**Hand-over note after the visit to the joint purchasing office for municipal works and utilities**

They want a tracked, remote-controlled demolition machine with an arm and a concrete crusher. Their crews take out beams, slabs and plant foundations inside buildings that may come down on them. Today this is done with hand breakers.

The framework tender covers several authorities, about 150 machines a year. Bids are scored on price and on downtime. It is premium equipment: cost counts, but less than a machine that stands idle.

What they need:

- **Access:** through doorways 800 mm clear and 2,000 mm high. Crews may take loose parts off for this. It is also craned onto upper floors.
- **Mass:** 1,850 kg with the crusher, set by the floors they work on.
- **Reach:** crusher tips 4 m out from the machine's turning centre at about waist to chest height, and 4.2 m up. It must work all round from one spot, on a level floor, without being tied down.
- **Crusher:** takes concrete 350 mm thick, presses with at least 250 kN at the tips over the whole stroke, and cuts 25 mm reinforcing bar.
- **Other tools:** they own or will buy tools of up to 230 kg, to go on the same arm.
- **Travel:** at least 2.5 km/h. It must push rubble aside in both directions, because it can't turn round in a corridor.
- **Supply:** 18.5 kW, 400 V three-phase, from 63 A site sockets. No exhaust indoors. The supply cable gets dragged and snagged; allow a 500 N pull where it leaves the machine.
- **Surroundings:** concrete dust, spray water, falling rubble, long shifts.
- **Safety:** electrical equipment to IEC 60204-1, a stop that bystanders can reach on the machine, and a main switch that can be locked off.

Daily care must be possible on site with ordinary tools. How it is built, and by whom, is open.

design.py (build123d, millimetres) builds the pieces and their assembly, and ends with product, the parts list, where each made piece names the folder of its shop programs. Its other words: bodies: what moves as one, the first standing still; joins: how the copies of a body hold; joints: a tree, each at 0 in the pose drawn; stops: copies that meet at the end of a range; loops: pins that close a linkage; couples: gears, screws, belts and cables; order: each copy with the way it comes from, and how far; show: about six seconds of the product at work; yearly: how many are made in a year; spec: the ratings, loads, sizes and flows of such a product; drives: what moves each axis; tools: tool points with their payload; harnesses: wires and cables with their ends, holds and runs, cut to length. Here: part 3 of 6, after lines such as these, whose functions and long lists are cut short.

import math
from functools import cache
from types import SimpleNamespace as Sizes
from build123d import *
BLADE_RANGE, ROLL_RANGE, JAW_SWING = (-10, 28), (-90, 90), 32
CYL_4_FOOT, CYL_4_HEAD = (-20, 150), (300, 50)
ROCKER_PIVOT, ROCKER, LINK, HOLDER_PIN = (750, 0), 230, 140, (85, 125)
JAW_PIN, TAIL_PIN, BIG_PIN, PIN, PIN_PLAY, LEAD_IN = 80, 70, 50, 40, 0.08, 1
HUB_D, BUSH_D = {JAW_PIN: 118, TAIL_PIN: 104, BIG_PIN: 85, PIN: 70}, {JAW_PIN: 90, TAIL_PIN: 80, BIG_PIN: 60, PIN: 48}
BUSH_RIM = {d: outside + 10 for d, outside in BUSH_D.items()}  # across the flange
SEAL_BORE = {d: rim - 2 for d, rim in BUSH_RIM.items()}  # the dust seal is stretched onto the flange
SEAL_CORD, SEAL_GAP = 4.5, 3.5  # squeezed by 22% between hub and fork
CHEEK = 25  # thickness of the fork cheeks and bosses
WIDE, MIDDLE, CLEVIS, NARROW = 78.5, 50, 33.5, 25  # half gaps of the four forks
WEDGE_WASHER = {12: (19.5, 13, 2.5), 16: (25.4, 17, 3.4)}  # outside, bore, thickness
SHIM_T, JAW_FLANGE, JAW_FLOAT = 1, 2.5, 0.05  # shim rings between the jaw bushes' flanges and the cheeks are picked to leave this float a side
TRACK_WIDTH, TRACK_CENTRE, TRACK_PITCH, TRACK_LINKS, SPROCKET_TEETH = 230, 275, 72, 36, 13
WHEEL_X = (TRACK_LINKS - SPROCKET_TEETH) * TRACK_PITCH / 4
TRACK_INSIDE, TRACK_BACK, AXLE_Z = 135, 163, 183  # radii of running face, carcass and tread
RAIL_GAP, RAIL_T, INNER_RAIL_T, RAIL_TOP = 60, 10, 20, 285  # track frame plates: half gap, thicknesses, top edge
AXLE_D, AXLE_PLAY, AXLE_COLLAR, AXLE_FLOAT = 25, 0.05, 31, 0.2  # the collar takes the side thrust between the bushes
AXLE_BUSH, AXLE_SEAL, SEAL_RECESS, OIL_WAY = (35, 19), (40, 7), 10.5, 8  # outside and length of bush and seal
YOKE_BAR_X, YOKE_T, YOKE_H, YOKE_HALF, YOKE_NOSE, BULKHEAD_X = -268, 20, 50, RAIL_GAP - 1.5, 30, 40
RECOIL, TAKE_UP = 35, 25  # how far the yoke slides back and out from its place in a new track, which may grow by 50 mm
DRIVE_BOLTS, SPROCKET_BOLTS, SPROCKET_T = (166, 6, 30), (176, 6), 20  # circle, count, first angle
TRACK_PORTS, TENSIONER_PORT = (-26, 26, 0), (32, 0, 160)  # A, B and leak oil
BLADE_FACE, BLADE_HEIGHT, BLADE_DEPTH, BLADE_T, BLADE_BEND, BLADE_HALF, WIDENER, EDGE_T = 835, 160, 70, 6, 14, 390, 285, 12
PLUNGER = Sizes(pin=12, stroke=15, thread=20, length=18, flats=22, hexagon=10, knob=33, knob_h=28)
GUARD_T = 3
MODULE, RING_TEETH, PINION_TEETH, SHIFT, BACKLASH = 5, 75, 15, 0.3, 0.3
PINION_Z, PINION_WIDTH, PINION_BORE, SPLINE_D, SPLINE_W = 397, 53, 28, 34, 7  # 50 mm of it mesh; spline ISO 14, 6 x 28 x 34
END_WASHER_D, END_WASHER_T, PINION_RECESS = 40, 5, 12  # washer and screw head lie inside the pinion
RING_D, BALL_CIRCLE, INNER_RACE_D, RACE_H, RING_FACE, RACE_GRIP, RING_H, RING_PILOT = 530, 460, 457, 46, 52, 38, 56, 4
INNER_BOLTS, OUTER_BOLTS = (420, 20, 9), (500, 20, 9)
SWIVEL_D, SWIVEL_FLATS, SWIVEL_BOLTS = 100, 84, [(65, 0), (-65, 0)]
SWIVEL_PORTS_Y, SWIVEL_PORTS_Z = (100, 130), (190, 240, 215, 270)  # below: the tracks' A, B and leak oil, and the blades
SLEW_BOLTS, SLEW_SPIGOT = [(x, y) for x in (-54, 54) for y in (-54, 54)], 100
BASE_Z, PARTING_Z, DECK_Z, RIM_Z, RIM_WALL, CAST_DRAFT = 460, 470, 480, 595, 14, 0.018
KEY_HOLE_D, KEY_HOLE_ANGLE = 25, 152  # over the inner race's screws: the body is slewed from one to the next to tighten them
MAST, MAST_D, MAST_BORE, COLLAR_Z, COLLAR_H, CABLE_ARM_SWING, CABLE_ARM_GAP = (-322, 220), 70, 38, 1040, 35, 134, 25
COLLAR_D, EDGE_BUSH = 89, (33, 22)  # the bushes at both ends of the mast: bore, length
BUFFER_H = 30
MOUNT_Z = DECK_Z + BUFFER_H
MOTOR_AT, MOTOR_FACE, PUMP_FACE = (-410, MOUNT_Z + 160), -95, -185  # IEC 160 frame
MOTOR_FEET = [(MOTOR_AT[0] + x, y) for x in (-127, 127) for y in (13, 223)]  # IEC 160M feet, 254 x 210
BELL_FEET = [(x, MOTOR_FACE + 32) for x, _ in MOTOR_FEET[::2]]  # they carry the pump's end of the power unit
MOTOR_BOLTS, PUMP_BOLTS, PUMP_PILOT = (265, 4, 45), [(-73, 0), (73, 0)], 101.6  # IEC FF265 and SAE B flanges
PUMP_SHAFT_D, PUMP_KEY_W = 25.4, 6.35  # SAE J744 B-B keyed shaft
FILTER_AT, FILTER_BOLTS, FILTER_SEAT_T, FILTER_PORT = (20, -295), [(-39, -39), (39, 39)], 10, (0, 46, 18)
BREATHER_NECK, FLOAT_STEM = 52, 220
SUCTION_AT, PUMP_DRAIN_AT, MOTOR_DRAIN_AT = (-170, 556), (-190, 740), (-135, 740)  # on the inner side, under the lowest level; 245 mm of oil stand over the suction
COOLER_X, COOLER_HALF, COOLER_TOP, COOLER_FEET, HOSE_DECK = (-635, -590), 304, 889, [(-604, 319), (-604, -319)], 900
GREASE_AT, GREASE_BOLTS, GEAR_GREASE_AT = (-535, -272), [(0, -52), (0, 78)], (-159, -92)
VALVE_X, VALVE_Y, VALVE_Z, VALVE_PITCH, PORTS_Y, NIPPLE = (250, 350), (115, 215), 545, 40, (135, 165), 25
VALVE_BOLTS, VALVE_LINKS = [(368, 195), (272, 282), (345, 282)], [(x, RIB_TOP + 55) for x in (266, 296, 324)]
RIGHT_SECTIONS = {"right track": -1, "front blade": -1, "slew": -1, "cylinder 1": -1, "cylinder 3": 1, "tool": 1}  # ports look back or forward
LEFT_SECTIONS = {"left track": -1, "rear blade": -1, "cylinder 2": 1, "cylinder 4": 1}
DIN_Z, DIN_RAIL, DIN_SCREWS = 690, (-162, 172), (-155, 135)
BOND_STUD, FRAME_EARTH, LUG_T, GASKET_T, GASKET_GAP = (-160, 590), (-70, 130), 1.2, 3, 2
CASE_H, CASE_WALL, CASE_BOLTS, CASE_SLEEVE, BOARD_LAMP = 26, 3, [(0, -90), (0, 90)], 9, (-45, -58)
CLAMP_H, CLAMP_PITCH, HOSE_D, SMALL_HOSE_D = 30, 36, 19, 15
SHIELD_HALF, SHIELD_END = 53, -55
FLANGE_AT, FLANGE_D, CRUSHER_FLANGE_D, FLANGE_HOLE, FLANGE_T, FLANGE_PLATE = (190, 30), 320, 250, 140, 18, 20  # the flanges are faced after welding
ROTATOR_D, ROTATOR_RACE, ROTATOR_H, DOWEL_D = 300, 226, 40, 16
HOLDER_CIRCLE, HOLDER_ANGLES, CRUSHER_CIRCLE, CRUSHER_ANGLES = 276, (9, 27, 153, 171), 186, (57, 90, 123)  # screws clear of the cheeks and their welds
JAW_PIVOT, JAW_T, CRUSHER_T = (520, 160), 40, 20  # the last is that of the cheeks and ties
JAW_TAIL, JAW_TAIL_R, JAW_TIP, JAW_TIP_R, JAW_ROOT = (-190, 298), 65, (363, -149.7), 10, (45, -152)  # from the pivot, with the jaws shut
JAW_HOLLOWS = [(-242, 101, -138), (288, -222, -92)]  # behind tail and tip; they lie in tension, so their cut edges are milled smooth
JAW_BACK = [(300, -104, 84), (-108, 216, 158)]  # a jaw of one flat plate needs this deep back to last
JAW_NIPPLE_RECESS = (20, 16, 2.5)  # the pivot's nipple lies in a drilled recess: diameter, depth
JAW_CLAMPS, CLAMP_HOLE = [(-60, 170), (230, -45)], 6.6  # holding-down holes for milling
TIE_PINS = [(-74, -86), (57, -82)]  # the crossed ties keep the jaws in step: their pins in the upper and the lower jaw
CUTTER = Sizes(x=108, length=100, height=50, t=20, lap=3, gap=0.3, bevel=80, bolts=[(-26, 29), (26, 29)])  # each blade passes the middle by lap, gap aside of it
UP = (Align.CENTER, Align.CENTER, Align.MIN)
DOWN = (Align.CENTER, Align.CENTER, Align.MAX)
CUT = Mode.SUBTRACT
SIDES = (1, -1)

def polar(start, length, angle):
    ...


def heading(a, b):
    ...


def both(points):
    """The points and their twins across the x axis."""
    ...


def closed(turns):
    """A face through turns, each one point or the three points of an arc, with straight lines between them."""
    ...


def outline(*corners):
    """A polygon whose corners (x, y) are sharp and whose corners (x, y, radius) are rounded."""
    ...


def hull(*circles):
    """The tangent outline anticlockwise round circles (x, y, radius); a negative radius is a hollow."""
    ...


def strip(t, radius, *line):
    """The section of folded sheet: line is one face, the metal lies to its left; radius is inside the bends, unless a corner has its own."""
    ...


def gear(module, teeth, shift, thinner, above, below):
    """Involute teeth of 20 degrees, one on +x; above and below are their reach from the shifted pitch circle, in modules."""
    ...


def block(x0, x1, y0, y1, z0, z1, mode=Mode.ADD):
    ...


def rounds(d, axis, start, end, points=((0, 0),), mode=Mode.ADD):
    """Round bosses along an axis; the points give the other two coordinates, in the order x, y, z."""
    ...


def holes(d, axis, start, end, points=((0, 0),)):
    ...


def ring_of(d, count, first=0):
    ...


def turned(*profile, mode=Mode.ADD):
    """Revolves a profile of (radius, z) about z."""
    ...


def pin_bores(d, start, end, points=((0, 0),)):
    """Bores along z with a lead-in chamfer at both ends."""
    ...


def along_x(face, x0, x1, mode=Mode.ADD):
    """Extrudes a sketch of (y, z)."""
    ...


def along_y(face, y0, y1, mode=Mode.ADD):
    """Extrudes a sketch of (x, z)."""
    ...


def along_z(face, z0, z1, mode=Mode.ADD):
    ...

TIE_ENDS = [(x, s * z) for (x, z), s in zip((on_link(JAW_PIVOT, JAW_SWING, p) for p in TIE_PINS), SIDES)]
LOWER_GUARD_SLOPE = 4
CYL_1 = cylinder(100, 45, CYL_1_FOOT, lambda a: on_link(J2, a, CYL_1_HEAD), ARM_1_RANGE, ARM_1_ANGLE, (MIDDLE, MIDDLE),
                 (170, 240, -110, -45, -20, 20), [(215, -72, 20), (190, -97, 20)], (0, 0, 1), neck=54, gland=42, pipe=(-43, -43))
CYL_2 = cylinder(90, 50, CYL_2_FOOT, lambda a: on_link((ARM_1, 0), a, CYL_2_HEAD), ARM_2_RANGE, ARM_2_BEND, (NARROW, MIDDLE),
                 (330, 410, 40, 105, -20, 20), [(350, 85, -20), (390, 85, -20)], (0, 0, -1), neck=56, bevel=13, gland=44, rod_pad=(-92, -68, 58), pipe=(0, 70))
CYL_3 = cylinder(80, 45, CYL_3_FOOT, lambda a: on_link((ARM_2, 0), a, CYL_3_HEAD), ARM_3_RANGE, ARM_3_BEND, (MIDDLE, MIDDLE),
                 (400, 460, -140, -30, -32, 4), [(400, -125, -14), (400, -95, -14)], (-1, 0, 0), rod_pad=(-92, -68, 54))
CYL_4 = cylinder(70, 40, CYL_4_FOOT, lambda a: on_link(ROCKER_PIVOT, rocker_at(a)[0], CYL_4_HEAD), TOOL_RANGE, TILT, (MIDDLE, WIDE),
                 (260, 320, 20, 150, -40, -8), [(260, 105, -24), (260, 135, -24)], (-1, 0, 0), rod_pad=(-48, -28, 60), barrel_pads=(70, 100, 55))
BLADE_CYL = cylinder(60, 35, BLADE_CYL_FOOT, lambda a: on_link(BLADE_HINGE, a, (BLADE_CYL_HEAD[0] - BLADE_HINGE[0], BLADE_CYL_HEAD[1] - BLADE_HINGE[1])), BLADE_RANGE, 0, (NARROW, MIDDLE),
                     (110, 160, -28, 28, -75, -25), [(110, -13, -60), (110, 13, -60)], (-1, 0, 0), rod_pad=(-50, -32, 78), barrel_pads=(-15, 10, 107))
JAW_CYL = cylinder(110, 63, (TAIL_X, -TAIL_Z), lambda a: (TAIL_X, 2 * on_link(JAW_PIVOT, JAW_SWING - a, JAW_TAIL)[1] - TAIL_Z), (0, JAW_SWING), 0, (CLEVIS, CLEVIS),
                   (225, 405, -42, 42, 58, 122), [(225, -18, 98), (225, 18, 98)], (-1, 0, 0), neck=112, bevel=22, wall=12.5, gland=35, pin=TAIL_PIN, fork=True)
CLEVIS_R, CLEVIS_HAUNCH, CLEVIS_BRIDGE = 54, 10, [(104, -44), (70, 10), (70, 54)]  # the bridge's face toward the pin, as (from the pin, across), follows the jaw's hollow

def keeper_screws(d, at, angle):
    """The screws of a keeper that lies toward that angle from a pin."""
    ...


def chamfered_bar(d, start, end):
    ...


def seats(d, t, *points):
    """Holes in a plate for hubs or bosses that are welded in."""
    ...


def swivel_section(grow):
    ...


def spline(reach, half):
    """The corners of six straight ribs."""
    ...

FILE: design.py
def make_rod_guard():
    """It rides on the rod's eye and slides over the barrel."""
    with BuildPart() as guard:
        along_x(strip(4, 5, (-46, -20), (-26, 0), (26, 0), (46, -20)), -560, -52)
        holes(9, "z", 0, 4, [(x, 0) for x in CYL_2.rod_pad[:2]])
    return guard.part


def shield(half, depth, start, end, screws, noses):
    with BuildPart() as channel:
        along_x(strip(GUARD_T, 4, (-half, -depth), (-half, 0), (half, 0), (half, -depth)), start, end)
        for nose in noses:
            along_y(outline(*nose), -70, 70, CUT)
        holes(9, "z", 0, GUARD_T, [(x, 0) for x in screws])
    return channel.part


def make_barrel_shield():
    return shield(SHIELD_HALF, 58, SHIELD_END, 560, CYL_4.barrel_pads[:2], [[(SHIELD_END - 1, -16), (35, -16), (60, -59), (SHIELD_END - 1, -59)]])


def make_shield_cap():
    """It closes the foot end of the barrel's shield."""
    half = SHIELD_HALF + GUARD_T / 2
    with BuildPart() as cap:
        along_z(outline((half, GUARD_T / 2, 5), (-half, GUARD_T / 2, 5), (-half, -16), (20 - half, -44, 5), (half - 20, -44, 5), (half, -16)), -GUARD_T, 0)
    return cap.part


def make_rod_shield():
    """It telescopes over the barrel's shield."""
    return shield(57.5, 64, -520, 5, CYL_4.rod_pad[:2], [[(6, -20), (-35, -20), (-85, -65), (6, -65)]])


# ---------------------------------------------------------------- tool linkage
def make_rocker():
    with BuildPart() as rocker:
        along_z(hull((0, 0, 42), (108, -45, -62), (ROCKER, 0, 40), (*CYL_4_HEAD, 40), (130, 0, 98)), 0, CHEEK)
        pin_bores(PIN, 0, CHEEK, [(0, 0), (ROCKER, 0), CYL_4_HEAD])
    return rocker.part


def make_rocker_web():
    with BuildPart() as web:
        block(100, 160, -WIDE, WIDE, 0, EDGE_T)
    return web.part


def make_link_side():
    with BuildPart() as side:
        along_z(hull((0, 0, 46), (LINK, 0, 46)), 0, RAIL_T)
        seats(PIN, RAIL_T, (0, 0), (LINK, 0))
    return side.part


def make_holder_cheek():
    face = FLANGE_AT[0] - FLANGE_T
    with BuildPart() as cheek:
        along_z(hull((0, 0, 45), (face, FLANGE_AT[1] - 105, 0), (face, FLANGE_AT[1] + 105, 0), (*HOLDER_PIN, 42)), 0, CHEEK)
        pin_bores(PIN, 0, CHEEK, [(0, 0), HOLDER_PIN])
    return cheek.part


HOLDER_BOLTS, CRUSHER_BOLTS = (both([polar((0, 0), d / 2, a) for a in angles]) for d, angles in ((HOLDER_CIRCLE, HOLDER_ANGLES), (CRUSHER_CIRCLE, CRUSHER_ANGLES)))
DOWELS = ring_of(HOLDER_CIRCLE, 2, 90)


def make_holder_flange():
    """A tool hangs on its two dowels while the screws go in from the arm's side."""
    with BuildPart() as flange:
        rounds(FLANGE_D, "z", -FLANGE_T, 0)
        rounds(ROTATOR_RACE, "z", 0, FLANGE_PLATE - FLANGE_T)  # spigot
        for d, points in ((FLANGE_HOLE, [(0, 0)]), (13.5, HOLDER_BOLTS), (DOWEL_D, DOWELS)):
            holes(d, "z", -FLANGE_T, FLANGE_T, points)
        holes(CLAMP_HOLE, "z", -FLANGE_T, FLANGE_T, both([(-45, 78), (45, 78)]))  # holding-down holes for milling
    return flange.part


# ---------------------------------------------------------------- crusher
def make_crusher_flange():
    with BuildPart() as flange:
        rounds(CRUSHER_FLANGE_D, "z", -FLANGE_T, 0)
        holes(FLANGE_HOLE, "z", -FLANGE_T, 0)
        holes(13.5, "z", -FLANGE_T, 0, CRUSHER_BOLTS)
    return flange.part


def make_crusher_cheek():
    (x, z), root = JAW_PIVOT, ROTATOR_H + FLANGE_T
    with BuildPart() as cheek:
        along_z(hull((root, 70, 0), (root, -70, 0), (230, -295, -220), (x, -z - 6, 86), (x + 210, 0, -150), (x, z + 6, 86), (230, 295, -220)), 0, CRUSHER_T)
        pin_bores(JAW_PIN, 0, CRUSHER_T, both([JAW_PIVOT]))
        holes(10, "z", 0, CRUSHER_T, both(keeper_screws(JAW_PIN, JAW_PIVOT, -90)))
        holes(CLAMP_HOLE, "z", 0, CRUSHER_T, both([(root + 50, 40), (x - 130, 50)]))  # holding-down holes for boring
    return cheek.part

JAWS = {"Upper jaw": ((*TIE_PINS[0], 42), TIE_PINS[0]), "Lower jaw": ((-15, -25, 87), TIE_PINS[1])}  # the round of the heel, and the ties' pin


def jaw_nipples(heel, tie_pin):
    """The grease ways from the edge to the tail, the pivot and the ties' pin, each by its mouth, the way that this faces and its length."""
    way = heading(heel, JAW_ROOT) - math.degrees(math.acos(heel[2] / math.dist(heel[:2], JAW_ROOT)))
    bores = [(JAW_TAIL, HUB_D[TAIL_PIN], 150, JAW_TAIL_R)]
    bores += [(p, d, way, math.dist(p, JAW_ROOT) * math.cos(math.radians(heading(p, JAW_ROOT) - way)) - sunk)
              for p, d, sunk in (((0, 0), HUB_D[JAW_PIN], JAW_NIPPLE_RECESS[1]), (tie_pin, BUSH_D[PIN], 0))]
    return [(polar(p, reach, angle), angle, reach - d / 2) for p, d, angle, reach in bores]


CUTTER_EDGE, CUTTER_POCKET, POCKET_R = -JAW_PIVOT[1] - CUTTER.lap, CUTTER.length + 22, 10


def jaw_rounds(heel, stock=0):
    """The circles of a jaw's outline, with that much stock in its hollows."""
    tail, tip = ((x, y, r + stock) for x, y, r in JAW_HOLLOWS)
    return [(*JAW_TAIL, JAW_TAIL_R), tail, heel, (*JAW_ROOT, 0), (174, JAW_ROOT[1], 0), (197, -164, -24), (224, -144, 8), tip, (*JAW_TIP, JAW_TIP_R), *JAW_BACK]


def jaw_plate(heel, tie_pin, stock=0):
    """A hooked tip, a middle tooth that cracks what the tips have broken off, and the seat of the blade at the root. The toes of the hubs' welds are ground."""
    with BuildPart() as jaw:
        along_z(hull(*jaw_rounds(heel, stock)), 0, JAW_T)
        seats(JAW_PIN, JAW_T, (0, 0))
        seats(TAIL_PIN, JAW_T, JAW_TAIL)
        pin_bores(BUSH_D[PIN], 0, JAW_T, [tie_pin])
        holes(CLAMP_HOLE, "z", 0, JAW_T, JAW_CLAMPS)
        with BuildSketch(Plane.XY.offset(JAW_T / 2 + CUTTER.gap)), Locations((CUTTER.x, CUTTER_EDGE)):
            RectangleRounded(CUTTER_POCKET, 2 * CUTTER.height, POCKET_R)
        extrude(amount=JAW_T, mode=CUT)
        holes(17.5, "z", 0, JAW_T, [(CUTTER.x + x, CUTTER_EDGE + y) for x, y in CUTTER.bolts])
        ways = [(Pos(*mouth, JAW_T / 2) * Rot(0, 0, angle), length) for mouth, angle, length in jaw_nipples(heel, tie_pin)]
        for place, length in ways:
            with Locations(place):
                holes(5, "x", -length - 1, 0)
                holes(6, "x", -9, 1)
        d, depth, tip = JAW_NIPPLE_RECESS
        with Locations(ways[1][0] * Pos(-tip, 0, 0) * Rot(0, 90, 0)):
            Cone(0, d / 2, 0.3 * d, align=UP, mode=CUT)
            holes(d, "z", 0.3 * d, tip + depth + 1)
    return jaw.part


def make_upper_jaw():
    return jaw_plate(*JAWS["Upper jaw"])


def make_lower_jaw():
    return jaw_plate(*JAWS["Lower jaw"])


def make_cutter_blade():
    """The two blades pass like shears and cut reinforcing bar up to 25 mm; the edge lies along x."""
    with BuildPart() as blade:
        along_x(outline((0, 0), (CUTTER.height, 0), (CUTTER.height, CUTTER.t), (CUTTER.t / math.tan(math.radians(CUTTER.bevel)), CUTTER.t)), -CUTTER.length / 2, CUTTER.length / 2)
        holes(16, "z", 0, CUTTER.t, CUTTER.bolts)
    return blade.part


def make_jaw_tie():
    length = math.dist(*TIE_ENDS)
    with BuildPart() as tie:
        along_z(hull((0, 0, 38), (length / 2, -222, -200), (length, 0, 38), (length / 2, 222, -200)), 0, CRUSHER_T)
        pin_bores(PIN, 0, CRUSHER_T, [(0, 0), (length, 0)])
    return tie.part


def sector(radius, first, last):
    return closed([[(0, 0)], [polar((0, 0), radius, a) for a in (first, (first + last) / 2, last)]])


def make_rotator_housing():
    """z = 0 is the holder's face. A lug of the ring runs in its groove, whose ends spare the hoses."""
    with BuildPart() as housing:
        rounds(ROTATOR_D, "z", 0, ROTATOR_H - 2)
        holes(ROTATOR_RACE + 1, "z", 0, ROTATOR_H)
        with Locations((0, 0, 24)):
            Torus(ROTATOR_RACE / 2, 8.1, mode=CUT)
        along_z(sector(ROTATOR_RACE / 2 + 13, ROLL_RANGE[0] - 5, ROLL_RANGE[1] + 5), 0, 12, CUT)
        holes(12, "z", 0, 28, HOLDER_BOLTS)
        rounds(DOWEL_D - 0.1, "z", -FLANGE_T, 0, DOWELS)
        with Locations(*[(x, y, -FLANGE_T) for x, y in DOWELS]):
            Cone(DOWEL_D / 4, (DOWEL_D - 0.1) / 2, 10, align=DOWN)
    return housing.part


def make_rotator_ring():
    with BuildPart() as ring:
        rounds(ROTATOR_RACE - 1, "z", 4, ROTATOR_H)
        along_z(sector(ROTATOR_RACE / 2 + 12, -5, 5), 4, 11)
        with Locations((0, 0, 24)):
            Torus(ROTATOR_RACE / 2, 8)  # the row of balls
        holes(CRUSHER_CIRCLE - 26, "z", 0, ROTATOR_H)
        holes(12, "z", ROTATOR_H - 28, ROTATOR_H, CRUSHER_BOLTS)
    return ring.part


# ---------------------------------------------------------------- bought: fasteners and seals
HEXAGON = {5: (8, 3.5), 6: (10, 4), 8: (13, 5.3), 10: (16, 6.4), 12: (18, 7.5), 16: (24, 10)}  # ISO 4017: across flats, height
SOCKET = {5: (8.5, 4), 6: (10, 5), 8: (13, 6), 10: (16, 8), 12: (18, 10)}  # ISO 4762: head, key
BUTTON = {5: (9.5, 2.75, 3), 6: (10.5, 3.3, 4), 8: (14, 4.4, 5)}  # ISO 7380: head, height, key


def pointing(at, way):
    """A place at a point, with z along way."""
    return Plane(origin=at, z_dir=way).location


def hexagon(flats, z0, z1, mode=Mode.ADD):
    along_z(outline(*ring_of(flats / math.cos(math.radians(30)), 6)), z0, z1, mode)


def screw(standard, d, length):
    with BuildPart() as bolt:
        turned((0, 0), (d / 2, 0), (d / 2, 0.6 - length), (d / 2 - 0.6, -length), (0, -length))
        if standard == "ISO4017":
            hexagon(HEXAGON[d][0], 0, HEXAGON[d][1])
        elif standard == "ISO4762":
            rounds(SOCKET[d][0], "z", 0, d)
            hexagon(SOCKET[d][1], 0.45 * d, d, CUT)
        elif standard == "ISO4026":
            hexagon(d / 2, -0.6 * d, 0, CUT)
        elif standard == "ISO7380":
            head, height, key = BUTTON[d]
            turned((0, 0), (head / 2, 0), (head / 2, 0.2 * height), (0.36 * head, height, 0.3 * head), (0, height))
            hexagon(key, 0.4 * height, height, CUT)
        else:
            turned((0, 0), (2.8, 0), (2.8, 2.2, 1), (0, 2.2))
    return bolt.part


def tube_of(outside, bore, length):
    with BuildPart() as ring:
        rounds(outside, "z", 0, length)
        holes(bore, "z", 0, length)
    return ring.part


def make_jaw_shim():
    return tube_of(BUSH_RIM[JAW_PIN], JAW_PIN, SHIM_T)


def make_case_sleeve():
    return tube_of(CASE_SLEEVE, 6.6, CASE_H + CASE_WALL)


def make_case_washer():
    return tube_of(12, 6.4, 1.6)


def make_lid_spacer():
    return tube_of(8, 5.3, GASKET_GAP)


def make_wedge_washer_m12():
    return tube_of(*WEDGE_WASHER[12])


def make_wedge_washer_m16():
    return tube_of(*WEDGE_WASHER[16])


def make_lock_washer():
    return tube_of(11, 6.4, 0.7)


def make_earth_stud():
    with BuildPart() as stud:
        turned((0, 0), (3, 0), (3, 14.4), (2.4, 15), (0, 15))
    return stud.part


def hexagon_nut(d, flats, height):
    with BuildPart() as nut:
        hexagon(flats, 0, height)
        holes(d, "z", 0, height)
    return nut.part


def make_earth_nut():
    return hexagon_nut(6, 10, 5.2)


def make_antenna_nut():
    return hexagon_nut(10, 16, 5)


def make_coupling_nut():
    return hexagon_nut(20, 30, 10)


def make_clinch_nut():
    with BuildPart() as nut:
        turned((2.5, -0.9), (3.2, -0.9), (3.2, 0), (4.35, 0), (4.35, 2), (2.5, 2))
    return nut.part


def make_light_pipe():
    with BuildPart() as pipe:
        turned((0, -14), (1.5, -14), (1.5, 0), (2, 0), (2, 1, 0.5), (0, 1))
    return pipe.part


def dust_seal(d):
    """A square-section ring round the bush's flange."""
    with BuildPart() as ring:
        rounds(SEAL_BORE[d] + 2 * SEAL_CORD, "z", -SEAL_CORD / 2, SEAL_CORD / 2)
        holes(SEAL_BORE[d], "z", -SEAL_CORD, SEAL_CORD)
    return ring.part


def make_jaw_dust_seal():
    return dust_seal(JAW_PIN)


def make_tail_dust_seal():
    return dust_seal(TAIL_PIN)


def make_main_dust_seal():
    return dust_seal(BIG_PIN)


def make_dust_seal():
    return dust_seal(PIN)


GREASE_NIPPLE_D = 6  # thread, major diameter
GREASE_NIPPLE_DEEP = 5.5  # length of the thread
GREASE_NIPPLE_AF = 7  # hexagon, across flats
GREASE_NIPPLE_BODY = 3  # height of the hexagon
GREASE_NIPPLE_ANGLE = 0  # the head's lean from the thread's axis
GREASE_NIPPLE_Z = 3  # height at which the head's axis leaves the thread's
GREASE_NIPPLE_OUT = 0  # along the head's axis to its foot
GREASE_NIPPLE_HEAD = 6.5  # diameter of the head's bead, which the coupler grips


def make_grease_nipple():
    lean = math.radians(GREASE_NIPPLE_ANGLE)
    along = (math.sin(lean), 0, math.cos(lean))
    with BuildPart() as nipple:
        Cylinder(GREASE_NIPPLE_D / 2, GREASE_NIPPLE_DEEP, align=(Align.CENTER, Align.CENTER, Align.MAX))
        chamfer(nipple.edges().group_by(Axis.Z)[0], 0.6)
        with BuildSketch():
            RegularPolygon(GREASE_NIPPLE_AF / 2, 6, major_radius=False, rotation=30)  # a flat faces +x
        extrude(amount=GREASE_NIPPLE_BODY)
        with BuildSketch(Plane(origin=(0, 0, GREASE_NIPPLE_Z), x_dir=(along[2], 0, -along[0]), z_dir=(0, -1, 0))):  # half the head
            f = GREASE_NIPPLE_OUT
            Polygon((0, 0), (3, 0), (3, f), (2.45, f + 1.4), (2.45, f + 2.8), (GREASE_NIPPLE_HEAD / 2, f + 3.8), (GREASE_NIPPLE_HEAD / 2, f + 4.9), (1.6, f + 7.5), (0, f + 7.5), align=None)
        revolve(axis=Axis((0, 0, GREASE_NIPPLE_Z), along))
        with Locations(Plane(origin=(0, 0, GREASE_NIPPLE_Z), x_dir=(along[2], 0, -along[0]), z_dir=along).offset(GREASE_NIPPLE_OUT + 7.5)):
            Cylinder(1, 1, mode=Mode.SUBTRACT)
            with Locations((0, 0, -0.9)):
                Sphere(0.9)  # the ball that closes it
        with Locations((0, 0, -GREASE_NIPPLE_DEEP)):
            Cylinder(1.25, GREASE_NIPPLE_DEEP + GREASE_NIPPLE_Z, align=(Align.CENTER, Align.CENTER, Align.MIN), mode=Mode.SUBTRACT)
    return nipple.part


STAR_KNOB = Sizes(d=40, h=26, hub=14, hub_h=13, thread=8, stud=25, insert=9, anchor=15)  # DIN 6336


def make_star_knob():
    k = STAR_KNOB
    with BuildPart() as knob:
        with BuildSketch(Plane.XY.offset(k.hub_h)) as star:
            Circle(k.d / 2)
            with PolarLocations(0.56 * k.d, 7):
                Circle(0.15 * k.d, mode=CUT)
            fillet(star.vertices(), 0.06 * k.d)
        extrude(amount=k.h - k.hub_h)
        with Locations((0, 0, k.h - 0.9 * k.d)):
            Sphere(0.9 * k.d, mode=Mode.INTERSECT)  # domed top
        fillet(knob.faces().sort_by(Axis.Z)[-1].edges(), 0.03 * k.d)
        rounds(k.hub, "z", 0, k.hub_h)
        holes(k.insert, "z", 0, k.anchor)
    return knob.part


def make_knob_stud():
    k = STAR_KNOB
    with BuildPart() as stud:
        turned((0, k.anchor), (k.insert / 2, k.anchor), (k.insert / 2, 0), (k.thread / 2, 0), (k.thread / 2, 0.75 - k.stud), (k.thread / 2 - 0.75, -k.stud), (0, -k.stud))
    return stud.part


def make_plunger_body():
    """z = 0 is the face that it is screwed down on; the spring inside it isn't drawn."""
    p = PLUNGER
    with BuildPart() as body:
        chamfered_bar(p.thread, -p.length, p.hexagon)
        hexagon(p.flats, 0, p.hexagon)
        holes(p.pin + 0.1, "z", -p.length, p.hexagon)
    return body.part


def make_plunger_pin():
    p, tip, top = PLUNGER, -PLUNGER.length - PLUNGER.stroke, PLUNGER.hexagon + PLUNGER.knob_h
    with BuildPart() as pin:
        turned((0, tip), (p.pin / 2 - 1, tip), (p.pin / 2, tip + 1), (p.pin / 2, p.hexagon), (p.flats / 2, p.hexagon), (p.flats / 2, top - 10, 3), (p.knob / 2, top - 7, 2), (p.knob / 2, top, 3), (0, top))
    return pin.part


def make_axle_seal():
    """A rotary shaft seal with a dust lip; z = 0 is its air side."""
    r, (out, w) = AXLE_D / 2, AXLE_SEAL
    with BuildPart() as seal:
        turned((out / 2 - 0.5, 0), (out / 2, 0.7), (out / 2, w - 0.7), (out / 2 - 0.5, w), (out / 2 - 2, w), (out / 2 - 2, 2), (r + 2.4, 2), (r + 2.4, w - 0.4), (r + 1.6, w - 0.4),
               (r, w - 2), (r + 1.4, 1.6), (r, 0.7), (r, 0.3), (r + 1.5, 0))
    return seal.part


def make_oil_plug():
    with BuildPart() as plug:
        turned((0, 0), (4, 0), (4, -7.4), (3.4, -8), (0, -8))
        hexagon(4, -4, 0, CUT)
    return plug.part


def make_blanking_plug():
    r = KEY_HOLE_D / 2
    with BuildPart() as plug:
        turned((0, 3), (r + 4, 3, 1.5), (r + 4, 0), (r + 0.2, 0), (r + 0.2, -10), (r - 1, -12), (r - 4, -12), (r - 4, 0), (0, 0))
    return plug.part


def make_edge_bush():
    """Its round mouth keeps the mains cable off the steel."""
    r, out = EDGE_BUSH[0] / 2, MAST_BORE / 2
    with BuildPart() as liner:
        turned((r, 3, 4), (out + 4.5, 3, 1), (out + 4.5, 0), (out, 0), (out, -EDGE_BUSH[1]), (r, 3 - EDGE_BUSH[1]))
    return liner.part


def make_rubber_mount():
    with BuildPart() as mount:
        rounds(50, "z", 0, BUFFER_H)
        rounds(10, "z", -18, 0)
        holes(10, "z", BUFFER_H - 14, BUFFER_H)
    return mount.part


# ---------------------------------------------------------------- bought: hydraulics
def nipples(d, way, points):
    """The hoses' nuts and crimped ferrules are drawn on the units whose ports they take, without bores"""
    with BuildPart() as coupling:
        hexagon(d, -1, 10)
        rounds(d - 1, "z", 10, NIPPLE)
    with Locations(*[pointing(p, way) for p in points]):
        add(coupling.part)


def cylinder_eye(c, gap, inward):
    """A cross tube with its grease nipple, or a fork, at the origin, with its neck toward inward."""
    if c.fork:
        bridge = inward * c.neck
        middle, root = (outline((bridge, CLEVIS_BRIDGE[-1][1]), (bridge, CLEVIS_BRIDGE[0][1]), *((inward * (x - more), z) for x, z in CLEVIS_BRIDGE)) for more in (0, CLEVIS_HAUNCH))
        loft([Plane.XZ.offset(y) * face for y, face in ((-gap, root), (CLEVIS_HAUNCH - gap, middle), (gap - CLEVIS_HAUNCH, middle), (gap, root))], ruled=True)
        for s in SIDES:
            along_y(hull((0, 0, CLEVIS_R), (bridge, -CLEVIS_R * inward, 0), (bridge, CLEVIS_R * inward, 0)), s * gap, s * (gap + CHEEK))
            holes(10, "y", s * gap, s * (gap + CHEEK), clevis_screws(inward))
    else:
        rounds(HUB_D[PIN], "y", 0.5 - gap, gap - 0.5)
        block(0, c.neck if inward > 0 else -37, -22, 22, -26, 26)
        with BuildPart(mode=Mode.PRIVATE) as nipple:
            hexagon(GREASE_NIPPLE_AF, -1, GREASE_NIPPLE_BODY)
            turned((0, 0), (2.5, 0), (2.5, 6), (GREASE_NIPPLE_HEAD / 2, 7.5), (1.6, 10.5), (0, 10.5))
        with Locations(Rot(0, -60 if inward > 0 else 30, 0) * Pos(0, 0, HUB_D[PIN] / 2)):
            add(nipple.part)


def clevis_screws(inward):
    return keeper_screws(TAIL_PIN, (0, 0), 90 - 90 * inward)


def guard_pad(pad, slope=0):
    """A post with two M8 holes for a guard."""
    first, second, height = pad
    top = Pos(0, 0, height) * Rot(0, slope, 0)
    corners = [(top * Pos(x, 0, 0)).position for x in (first - 9, second + 9)]
    along_y(outline(*((p.X, p.Z) for p in corners), *((p.X, 8) for p in reversed(corners))), -13, 13)
    with Locations(top):
        holes(8, "z", -12, 0, [(first, 0), (second, 0)])


def barrel(c):
    """The foot pin lies along y at the origin, and the rod leaves toward +x."""
    floor = c.neck + 20
    front = floor + 45 + c.stroke + c.gland
    side = polar((0, 0), c.tube / 2 + 3, heading((0, 0), (c.valve[2] + c.valve[3], c.valve[4] + c.valve[5])))
    with BuildPart() as tube:
        rounds(c.tube, "x", c.neck, front)
        for rim, size in ((0, c.bevel), (-1, 4)):
            chamfer(tube.edges().filter_by(GeomType.CIRCLE).sort_by(Axis.X)[rim], size)
        cylinder_eye(c, c.eyes[0], 1)
        block(*c.valve)  # load-holding valve or intensifier
        nipples(20, c.port_way, c.ports)
        rounds(10, "x", c.valve[1], front - 55, [c.pipe or side])  # pipe to the rod side
        if c.pipe:
            with Locations(Rot(heading((0, 0), c.pipe) - 90, 0, 0)):
                rounds(22, "z", c.bore / 2, math.hypot(*c.pipe) + 8, [(c.valve[1], 0), (front - 55, 0)])  # its banjo elbows
        if c.barrel_pads:
            guard_pad(c.barrel_pads)
        holes(9, "x", front - 3, front, ring_of((c.tube + c.rod) / 2 - 2, 8, 22.5))  # the gland's screws
        holes(c.rod + 5, "x", front - 1, front)  # wiper
        holes(c.bore, "x", floor, front - c.gland)
        holes(c.rod + 0.1, "x", front - c.gland, front)
        holes(c.pin + 0.1, "y", -90, 90)
    return tube.part


def piston_rod(c, slope=0):
    """The head pin lies along y at the origin."""
    tail = c.neck + 20 - c.closed
    with BuildPart() as rod:
        cylinder_eye(c, c.eyes[1], -1)
        rounds(c.rod, "x", tail, -c.neck if c.fork else -30)
        rounds(c.bore - 0.1, "x", tail, tail + 45)
        if c.rod_pad:
            guard_pad(c.rod_pad, slope)
        holes(c.pin + 0.1, "y", -90, 90)
    return rod.part


def make_cylinder_1_barrel():
    return barrel(CYL_1)


def make_cylinder_1_rod():
    return piston_rod(CYL_1)


def make_cylinder_2_barrel():
    return barrel(CYL_2)


def make_cylinder_2_rod():
    return piston_rod(CYL_2)


def make_cylinder_3_barrel():
    return barrel(CYL_3)


def make_cylinder_3_rod():
    return piston_rod(CYL_3)


def make_cylinder_4_barrel():
    return barrel(CYL_4)


def make_cylinder_4_rod():
    return piston_rod(CYL_4)


def make_blade_cylinder_barrel():
    return barrel(BLADE_CYL)


def make_blade_cylinder_rod():
    return piston_rod(BLADE_CYL, LOWER_GUARD_SLOPE)


def make_jaw_cylinder_barrel():
    return barrel(JAW_CYL)


def make_jaw_cylinder_rod():
    return piston_rod(JAW_CYL)


def on_track(links):
    """A place on the track's pitch line: x along it, z outward, the origin on the line between the axles."""
    straight, radius = 2 * WHEEL_X, SPROCKET_TEETH * TRACK_PITCH / 2 / math.pi
    half, run = divmod((links % TRACK_LINKS) * TRACK_PITCH, TRACK_LINKS * TRACK_PITCH / 2)
    turn = min(math.degrees(run / radius), 180)
    return Rot(0, 180 * half, 0) * Pos(straight / 2 - max(run - math.pi * radius, 0), 0, 0) * Rot(0, turn, 0)


def make_rubber_track():
    half = TRACK_WIDTH / 2
    with BuildPart() as tread:
        along_y(outline((-30, TRACK_BACK - 5), (30, TRACK_BACK - 5), (19, AXLE_Z), (-19, AXLE_Z)), 7, half)
    with BuildPart() as guide:
        along_y(outline((-15, TRACK_INSIDE + 4), (15, TRACK_INSIDE + 4), (8, TRACK_INSIDE - 20), (-8, TRACK_INSIDE - 20)), 15, 33)
    with BuildPart() as track:
        along_y(hull((-WHEEL_X, 0, TRACK_BACK), (WHEEL_X, 0, TRACK_BACK)), -half, half)
        along_y(hull((-WHEEL_X, 0, TRACK_INSIDE), (WHEEL_X, 0, TRACK_INSIDE)), -half, half, CUT)
        with Locations(*[on_track(k / 2) * Rot(0, 0, 180 * k) for k in range(2 * TRACK_LINKS)]):
            add(tread.part)
        with Locations(*[on_track(k + 0.5) * Rot(0, 0, a) for k in range(TRACK_LINKS) for a in (0, 180)]):
            add(guide.part)
        with Locations(*[on_track(k) * Pos(0, 0, TRACK_INSIDE - 6) for k in range(TRACK_LINKS)]):
            Box(44, SPROCKET_T + 4, 31, align=UP, mode=CUT)  # the sprocket's teeth drive the steel cores between these pockets
    return track.part


def make_track_motor():
    """z = 0 is the inner rail's outer face, and z points outboard."""
    with BuildPart() as case:
        turned((0, -70), (62, -70), (70, -60), (70, 0), (96, 0), (96, 14), (66, 14), (66, 22), (40, 22), (40, 130), (0, 130))
        block(-72, -36, -70, 70, -70, -36, CUT)
        for d, y in zip((20, 20, 14), TRACK_PORTS):
            nipples(d, (-1, 0, 0), [(-36, y, -54)])
        holes(12, "z", 0, 14, ring_of(*DRIVE_BOLTS))
    return case.part


def make_track_hub():
    face = RAIL_GAP - SPROCKET_T / 2
    with BuildPart() as drum:
        turned((40.05, 22.1), (70, 22.1), (70, face - 16), (100, face - 16), (100, face), (70, face), (70, 160, 10), (0, 160), (0, 130.1), (40.05, 130.1))
        holes(12, "z", face - 16, face, ring_of(*SPROCKET_BOLTS, 90))
        holes(14, "z", 156, 160, ring_of(90, 2))  # oil plugs
    return drum.part


RAM_D, RAM_ROD, RAM_PISTON, RAM_REACH, RAM_LENGTH = 50, 40, 20, BULKHEAD_X - YOKE_BAR_X - CHEEK, 115
RAM_FOOT = RAM_REACH - RAM_LENGTH


def make_tensioner_barrel():
    """Oil at 40 bar stretches the track with 7.9 kN, and a check valve locks it in. The accumulator in the barrel's foot gives way from 22.6 kN, which is over the drive's pull."""
    mouth = RAM_REACH - RECOIL - 5
    with BuildPart() as tube:
        turned((0, 0), (TENSIONER_PORT[0], 0), (TENSIONER_PORT[0], mouth, 4), (0, mouth))
        nipples(14, (1, 0, 0), [TENSIONER_PORT])
        holes(RAM_D + 0.1, "z", RAM_FOOT - RECOIL, RAM_FOOT + RAM_PISTON + TAKE_UP)
        holes(RAM_ROD + 0.1, "z", RAM_FOOT, mouth)
        holes(12, "z", 0, 22)
    return tube.part


def make_tensioner_ram():
    with BuildPart() as ram:
        chamfered_bar(RAM_D, RAM_FOOT, RAM_FOOT + RAM_PISTON)
        chamfered_bar(RAM_ROD, RAM_FOOT, RAM_REACH)
        rounds(16, "z", RAM_REACH, RAM_REACH + 20)
    return ram.part


def make_inner_race():
    with BuildPart() as race:
        rounds(INNER_RACE_D, "z", 0, RING_FACE)
        chamfer(race.edges().filter_by(GeomType.CIRCLE), LEAD_IN)
        with Locations((0, 0, RING_H / 2)):
            Torus(BALL_CIRCLE / 2, 10)  # the row of balls
        along_z(gear(MODULE, RING_TEETH, SHIFT, 0, 1.25, 0.8).rotate(Axis.Z, 180), 0, RING_FACE, CUT)
        holes(13.5, "z", 0, RING_FACE, ring_of(*INNER_BOLTS))
        holes(20, "z", RACE_GRIP, RING_FACE, ring_of(*INNER_BOLTS))
    return race.part


def make_outer_race():
    with BuildPart() as race:
        rounds(RING_D, "z", RING_H - RACE_H, RING_H)
        chamfer(race.edges().filter_by(GeomType.CIRCLE), LEAD_IN)
        holes(6, "y", -RING_D, RING_D, [(0, RING_H / 2)])  # two nipples grease the balls
        holes(BALL_CIRCLE + 3, "z", 0, RING_H)
        with Locations((0, 0, RING_H / 2)):
            Torus(BALL_CIRCLE / 2, 10.1, mode=CUT)
        holes(12, "z", 0, RING_H, ring_of(*OUTER_BOLTS))
    return race.part


SLEW_PORTS, SLEW_DRAINS = [(30, -74, 160), (30, -98, 160)], [(18, 12, 200), (-18, -12, 200)]  # the tracks' leak oil passes through its case


def make_slew_motor():
    """z = 0 is the deck."""
    with BuildPart() as case:
        turned((20.05, -18), (SLEW_SPIGOT / 2 - 0.05, -18), (SLEW_SPIGOT / 2 - 0.05, 0), (58, 0), (58, 110, 8), (46, 110), (46, 200, 6), (0, 200), (0, 150.1), (20.05, 150.1))
        with BuildSketch():
            RectangleRounded(134, 134, 13)
        extrude(amount=15)
        block(-20, 30, -109, 0, 142, 178)  # crossover relief valves
        nipples(20, (1, 0, 0), SLEW_PORTS)
        nipples(14, (0, 0, 1), SLEW_DRAINS)
        holes(40.1, "z", 0, 150.1)
        holes(13.5, "z", 0, 15, SLEW_BOLTS)
    return case.part


def make_slew_shaft():
    """z = 0 is the pinion's underside."""
    with BuildPart() as shaft:
        rounds(PINION_BORE - 0.03, "z", PINION_RECESS + 0.5, PINION_WIDTH)
        along_z(outline(*spline(SPLINE_D / 2 - 0.4, SPLINE_W / 2 - 0.03)), PINION_RECESS + 0.5, PINION_WIDTH)
        rounds(40, "z", PINION_WIDTH, DECK_Z + 150 - PINION_Z)
        holes(10, "z", 0, PINION_RECESS + 26)
    return shaft.part


TENSION_PORTS = {"swivel": (0, 115, VALVE_Z + VALVE_PITCH + 20), "valve": (VALVE_X[0] + 2, 145, 695)}
SWIVEL_LOW, SWIVEL_DRAIN = SWIVEL_PORTS_Z[0] - 20, (-15, 12, VALVE_Z + VALVE_PITCH + 20)
SWIVEL_PORTS = [(SWIVEL_FLATS / 2, y, z) for z in SWIVEL_PORTS_Z for y in (-13, 13)]


def make_swivel_body():
    with BuildPart() as body:
        along_z(swivel_section(0), SWIVEL_LOW, DECK_Z - 10)
        holes(50.1, "z", SWIVEL_LOW + 9.9, DECK_Z)
        holes(62.1, "z", SWIVEL_LOW + 9.9, SWIVEL_LOW + 16.1)
        holes(16, "x", SWIVEL_FLATS / 2 - 2, SWIVEL_D, [p[1:] for p in SWIVEL_PORTS])
        holes(16, "x", 2 - SWIVEL_FLATS / 2, -SWIVEL_D, [p[1:] for p in SWIVEL_PORTS[:2] + SWIVEL_PORTS[-2:]])
    return body.part


def make_swivel_spindle():
    with BuildPart() as spindle:
        rounds(50, "z", SWIVEL_LOW + 10, VALVE_Z)
        rounds(62, "z", SWIVEL_LOW + 10, SWIVEL_LOW + 16)  # thrust ring
        rounds(70, "z", DECK_Z - 9.9, DECK_Z)
        block(-78, 78, -38, 38, DECK_Z, DECK_Z + 12)
        block(-35, 20, -146, 146, VALVE_Z - 20, VALVE_Z + VALVE_PITCH + 20)
        nipples(20, (1, 0, 0), [(20, s * y, VALVE_Z + k * VALVE_PITCH) for s in SIDES for y in SWIVEL_PORTS_Y for k in (0, 1)])
        nipples(14, (0, 0, 1), [TENSION_PORTS["swivel"], SWIVEL_DRAIN])
        holes(11, "z", DECK_Z, DECK_Z + 12, SWIVEL_BOLTS)
    return spindle.part


MOTOR_LENGTH, BELL_LENGTH, MOTOR_BOX = 435, MOTOR_FACE - PUMP_FACE, (60, 150, 172)  # the box's gland: x, y, z
CLAWS_Y = (-54, -36)
MOTOR_KEY, PUMP_KEY = (-21, 27.5), (-66, 15.5)  # where each hub's set screw bears on its key: y, z


def make_motor_stator():
    """The shaft lies along y, and y = 0 is the flange's face. Flange and shaft are built to order, smaller and shorter than IEC 160's, to fit across the body"""
    feet = [(x - MOTOR_AT[0], y - MOTOR_FACE) for x, y in MOTOR_FEET]
    floor = MOUNT_Z - MOTOR_AT[1]
    fins = [polar((0, 0), r, 15 * k + a) for k in range(24) for r, a in ((126, -2), (144, -1), (144, 1), (126, 2))]
    with BuildPart() as motor:
        along_y(outline(*fins), 50, 350)
        rounds(220, "y", 14, 50)
        rounds(300, "y", 0, 14)
        rounds(229.9, "y", -4, 0)
        rounds(284, "y", 350, MOTOR_LENGTH)  # fan cowl
        holes(36, "y", MOTOR_LENGTH - 4, MOTOR_LENGTH, ring_of(190, 12))
        for s in SIDES:
            block(s * 70, s * 150, 80, 345, floor, floor + 15)
            block(s * 70, s * 92, 80, 345, floor, -80)
        block(-60, MOTOR_BOX[0], 90, 210, 110, 200)  # terminal box
        rounds(36, "x", MOTOR_BOX[0], MOTOR_BOX[0] + NIPPLE, [MOTOR_BOX[1:]])
        holes(48.1, "y", -4, 345)
        holes(141, "y", 59.9, 300.1)
        holes(11, "z", floor, floor + 15, feet)
        holes(12, "y", 0, 14, ring_of(*MOTOR_BOLTS))
    return motor.part


def make_motor_rotor():
    with BuildPart() as rotor:
        rounds(48, "y", CLAWS_Y[1], 340)
        block(-7, 7, CLAWS_Y[1], -6, 0, MOTOR_KEY[1])  # key
        rounds(140, "y", 60, 300)
    return rotor.part


def claws(first, count, width):
    """Sectors of the jaw coupling, about y."""
    for k in range(count):
        middle = first + 360 * k / count
        along_y(closed([[polar((0, 0), r, middle + f * width) for f in turn] for r, turn in ((47.5, (-0.5, 0, 0.5)), (24, (0.5, 0, -0.5)))]), *CLAWS_Y)


def make_motor_hub():
    with BuildPart() as half:
        rounds(95, "y", -6, CLAWS_Y[1])
        claws(0, 4, 25)
        add(make_motor_rotor(), mode=CUT)
        holes(8, "z", MOTOR_KEY[1], 50, [(0, MOTOR_KEY[0])])
    return half.part


def make_coupling_spider():
    with BuildPart() as spider:
        claws(22.5, 8, 20)
        rounds(48, "y", *CLAWS_Y)
        holes(36, "y", *CLAWS_Y)
    return spider.part


def make_pump_hub():
    with BuildPart() as half:
        rounds(95, "y", CLAWS_Y[0], 11 - BELL_LENGTH)
        claws(45, 4, 25)
        with Locations((0, -BELL_LENGTH, 0)):
            add(make_pump_shaft(), mode=CUT)
        holes(8, "z", PUMP_KEY[1], 50, [(0, PUMP_KEY[0])])
    return half.part

def make_bell_housing():
    """Along z, from the motor's flange to the pump's; its foot reaches back under the motor."""
    floor = MOUNT_Z - MOTOR_AT[1]
    with BuildPart() as bell:
        turned((115, 0), (150, 0), (150, 14), (119, 14), (90, BELL_LENGTH), (PUMP_PILOT / 2, BELL_LENGTH), (PUMP_PILOT / 2, BELL_LENGTH - 24), (88, BELL_LENGTH - 24), (112, 5), (115, 5))
        for s in SIDES:
            along_z(outline((s * 40, floor), (s * 147, floor), (s * 147, -20), (s * 40, -140)), 0, 14)
            block(s * 70, s * 147, floor, floor + 15, -52, 14)
        holes(11, "y", floor, floor + 15, [(x - MOTOR_AT[0], MOTOR_FACE - y) for x, y in BELL_FEET])
        holes(13.5, "z", 0, 14, ring_of(*MOTOR_BOLTS))
        holes(12, "z", BELL_LENGTH - 24, BELL_LENGTH, PUMP_BOLTS)
    return bell.part


PUMP_PORTS = {"pressure": (26, (0, -72, 168), (0, 0, 1)), "sense": (14, (0, -20, 155), (0, 1, 0)), "suction": (46, (0, -140, SUCTION_AT[1] - MOTOR_AT[1]), (0, 1, 0)),
              "drain": (20, (45, -105, 90), (0, 1, 0))}  # nut, place, way


def make_pump_case():
    """y = 0 is the face of its SAE B flange."""
    with BuildPart() as pump:
        along_y(hull((*PUMP_BOLTS[0], 15), (0, 0, 62), (*PUMP_BOLTS[1], 15), (0, 0, 62)), -14, 0)
        rounds(PUMP_PILOT - 0.05, "y", 0, 9)
        rounds(112, "y", -60, -14)
        along_y(outline((-70, -72, 30), (70, -72, 30), (70, 72, 30), (-70, 72, 30)), -178, -60)
        block(-28, 28, -176, -140, -142, -70)  # suction elbow
        block(31, 59, -130, -105, 60, 104)  # leak oil elbow
        block(-22, 22, -90, -20, 50, 168)  # load-sensing regulator and outlet
        for d, at, way in PUMP_PORTS.values():
            nipples(d, way, [at])
        holes(PUMP_SHAFT_D + 0.1, "y", -160, 9)
        holes(90.2, "y", -140.1, -69.9)
        holes(13.5, "y", -14, 0, PUMP_BOLTS)
    return pump.part


def make_pump_shaft():
    with BuildPart() as shaft:
        rounds(PUMP_SHAFT_D, "y", -158, BELL_LENGTH + CLAWS_Y[0])
        block(-PUMP_KEY_W / 2, PUMP_KEY_W / 2, 11, BELL_LENGTH + CLAWS_Y[0], 0, PUMP_KEY[1])  # key
        rounds(90, "y", -140, -70)  # piston barrel
    return shaft.part


INLET_PORTS = {"return": (-195, HOSE_DECK), "pressure": (-232, HOSE_DECK), "sense": (-155, 830)}
PRESSURE_SOCKET, RAIL_SOCKETS_Z = (278, -277, 800), (650, 710)  # the first socket serves four sections, the second the others


def valve_block(s, sections):
    """A stack of proportional sections with their coils outboard, wired to a rail between them; s = 1 on the left."""
    (x0, x1), (y0, y1) = VALVE_X, (s * y for y in VALVE_Y)
    top = VALVE_Z + VALVE_PITCH * (len(sections) - 0.5)
    with BuildPart() as stack:
        along_z(outline((x0, y0), (x1 + 32, y0), (x1 + 32, y1 + s * 80, 40), (x0 + 4, y1 + s * 80, 12)), DECK_Z, DECK_Z + 12)
        block(x0 + 2, x1 - 2, y0 + s * 2, y1 - s * 2, DECK_Z, top + 20)
        block(x0, x1, y0, y1, DECK_Z, VALVE_Z - 21)
        for k, way in enumerate(sections.values()):
            z = VALVE_Z + k * VALVE_PITCH
            block(x0, x1, y0, y1, z - 19, z + 19)
            rounds(34, "y", y1, y1 + s * 45, [(x0 + 20, z), (x1 - 20, z)])  # coils
            nipples(22, (way, 0, 0), [(VALVE_X[way > 0], s * y, z) for y in PORTS_Y])
        block(x0 + 30, x1 - 30, y1, y1 + s * 50, VALVE_Z - 11, top - 9)
        with Locations(*[(x, y0 - s * 8, z) for x, z in VALVE_LINKS]):  # 45 degree elbows: the links hang in bows, which take up their shortening
            Sphere(12)
        nipples(24, (0, -s, -1), [(x, y0 - s * 8, z) for x, z in VALVE_LINKS])
        if s > 0:  # end plate with the reducing valve for the track tensioners, and its knob
            nipples(14, (-1, 0, 0), [TENSION_PORTS["valve"]])
            rounds(28, "z", top + 20, top + 45, [(x1 - 35, y0 + 25)])
        if s < 0:  # inlet section with the relief valve and the pressure sensor
            block(x0, x0 + 55, y0 - 25, y1 - 50, top + 20, HOSE_DECK + 18)
            for port, d in (("return", 30), ("pressure", 26), ("sense", 14)):
                nipples(d, (-1, 0, 0), [(x0, *INLET_PORTS[port])])
            rounds(22, "y", y1 - 50, PRESSURE_SOCKET[1], [PRESSURE_SOCKET[::2]])
        holes(11, "z", DECK_Z, DECK_Z + 12, [(x, s * y) for x, y in VALVE_BOLTS])
    return stack.part


def make_right_valve_block():
    return valve_block(-1, RIGHT_SECTIONS)


def make_left_valve_block():
    return valve_block(1, LEFT_SECTIONS)


COOLER_PORTS, FANS, FAN_D = [(COOLER_X[1], y, 862) for y in (-195, -285)], [(s * 180, 735) for s in SIDES], 220
FAN_DEPTH, FAN_HUB_D, FAN_WIRE, FAN_SLOT = 38, 80, 2, 6  # the slots of the fans' guards keep fingers out (ISO 13857)
FAN_SOCKET, GREASE_SOCKET, GREASE_PORT = (COOLER_X[1] + 16, -135, 862), (-15, 51, 100), (15, 51, 100)


def make_oil_cooler():
    """It fills the tail from the plinth to the shelf. Two fans draw the air through it and blow it at the grille's slots."""
    (x0, x1), mouth = COOLER_X, COOLER_X[0] - FAN_DEPTH
    with BuildPart() as cooler:
        block(x0, x1, -COOLER_HALF, COOLER_HALF, RIM_Z, COOLER_TOP)
        for z in range(RIM_Z + 25, COOLER_TOP - 55, 20):
            block(x1 - 8, x1, 12 - COOLER_HALF, COOLER_HALF - 12, z, z + 10, CUT)
        rounds(FAN_D, "x", mouth, x0, FANS)
        holes(FAN_D - 10, "x", mouth, x0, FANS)
        rounds(FAN_HUB_D, "x", mouth, x0, FANS)
        with BuildSketch(Plane.YZ.offset(mouth)), Locations(*FANS):  # finger guards: rings on a cross
            for r in range(FAN_D // 2 - FAN_WIRE, FAN_HUB_D // 2, -FAN_WIRE - FAN_SLOT):
                Circle(r)
                Circle(r - FAN_WIRE, mode=CUT)
            for angle in (45, 135):
                Rectangle(FAN_D - FAN_WIRE, 2 * FAN_WIRE, rotation=angle)
        extrude(amount=-FAN_WIRE)
        with Locations(*[Pos(x0 - FAN_DEPTH / 2, *at) * Rot(360 * k / 7, 0, 0) * Pos(0, 0, 68) * Rot(0, 0, 25) for at in FANS for k in range(7)]):
            Box(3, 34, 68)  # fan blades
        rounds(32, "x", x1, FAN_SOCKET[0], [FAN_SOCKET[1:]])  # the fans' socket
        block(x0 + 15, x1, COOLER_FEET[1][1] - 12, COOLER_FEET[0][1] + 12, RIM_Z, RIM_Z + 5)
        holes(11, "z", RIM_Z, RIM_Z + 5, COOLER_FEET)
        nipples(30, (1, 0, 0), COOLER_PORTS)
    return cooler.part


def make_return_filter():
    with BuildPart() as housing:
        along_z(hull((*FILTER_BOLTS[0], 11), (0, 0, 44), (*FILTER_BOLTS[1], 11), (0, 0, 44)), 0, 8)
        turned((0, -200), (35, -200), (35, 0), (42, 0), (42, 48, 8), (0, 48))
        hexagon(24, 48, 58)
        block(-18, 18, 0, 46, 0, 36)
        nipples(28, (0, 1, 0), [FILTER_PORT])
        holes(9, "z", 0, 8, FILTER_BOLTS)
    return housing.part


def tank_fitting(*head):
    with BuildPart() as fitting:
        turned((0, -11), (10, -11), (10, 8), *head)
        hexagon(27, 0, 8)
    return fitting.part


def make_breather():
    return tank_fitting((10, BREATHER_NECK), (28, BREATHER_NECK), (28, BREATHER_NECK + 38, 8), (0, BREATHER_NECK + 38))


def make_oil_sensor():
    """Its float switch lies in series with the thermistor, so that low oil stops the motor."""
    with BuildPart() as sensor:
        add(tank_fitting((10, 30), (0, 30)))
        turned((0, -FLOAT_STEM), (8, -FLOAT_STEM), (8, 22 - FLOAT_STEM), (4, 22 - FLOAT_STEM), (4, -10), (0, -10))
    return sensor.part


def make_sight_glass():
    return tank_fitting((8, 11), (0, 11))


def make_drain_adapter():
    return tank_fitting((10, NIPPLE), (0, NIPPLE))


def make_drain_plug():
    return tank_fitting((0, 8))


ELBOW_PORT, SUCTION_PORT = (12, 0, 22), (26, 0, 38)


def make_drain_elbow():
    with BuildPart() as elbow:
        add(tank_fitting((0, 8)))
        block(-12, ELBOW_PORT[0], -12, 12, 8, 35)
        nipples(20, (1, 0, 0), [ELBOW_PORT])
    return elbow.part


def make_suction_elbow():
    with BuildPart() as elbow:
        turned((0, 0), (24, 0), (24, SUCTION_PORT[2] + 26, 4), (0, SUCTION_PORT[2] + 26))
        rounds(42, "x", 0, SUCTION_PORT[0], [SUCTION_PORT[1:]])
        nipples(46, (1, 0, 0), [SUCTION_PORT])
    return elbow.part


def make_grease_pump():
    with BuildPart() as pump:
        along_z(hull((*GREASE_BOLTS[0], 14), (*GREASE_BOLTS[1], 14)), 0, 5)
        block(-34, 34, -36, 36, 0, 100)
        turned((0, 100), (38, 100), (38, 220, 10), (0, 220))
        block(-30, 30, 20, 62, 70, 100)
        nipples(12, (0, 0, 1), [GREASE_PORT])
        holes(11, "z", 0, 5, GREASE_BOLTS)
    return pump.part


def make_grease_adapter():
    with BuildPart() as adapter:
        hexagon(14, 0, 14)
        rounds(10, "z", -10, NIPPLE)
        holes(3, "z", -10, NIPPLE)
    return adapter.part


def make_hose_clamp():
    """A DIN 3015 twin clamp; the hoses lie along x. Its halves, which are opened to lay them, are one piece here"""
    with BuildPart() as clamp:
        Box(30, CLAMP_PITCH + 31, CLAMP_H, align=UP)
        holes(HOSE_D, "x", -15, 15, [(s * CLAMP_PITCH / 2, CLAMP_H / 2) for s in SIDES])
        holes(9, "z", 0, CLAMP_H)
    return clamp.part


def make_tool_coupling():
    with BuildPart() as coupling:
        turned((0, -30), (8, -30), (8, -20), (10, -20), (10, 0), (14, 0), (14, 55), (19, 58), (19, 105), (14, 108), (14, 135), (12, 135), (12, 165), (0, 165))
        for z in (0, 118):
            hexagon(32, z, z + 14)
    return coupling.part


# ---------------------------------------------------------------- bought: electrics
def make_din_rail():
    """EN 60715 top-hat rail, 35 x 7.5."""
    with BuildPart() as rail:
        along_x(strip(1, 0.5, (-17.5, 6.5), (-13.5, 6.5), (-13.5, 0), (13.5, 0), (13.5, 6.5), (17.5, 6.5)), *DIN_RAIL)
        holes(5.5, "z", 0, 1, [(x, 0) for x in DIN_SCREWS])
    return rail.part
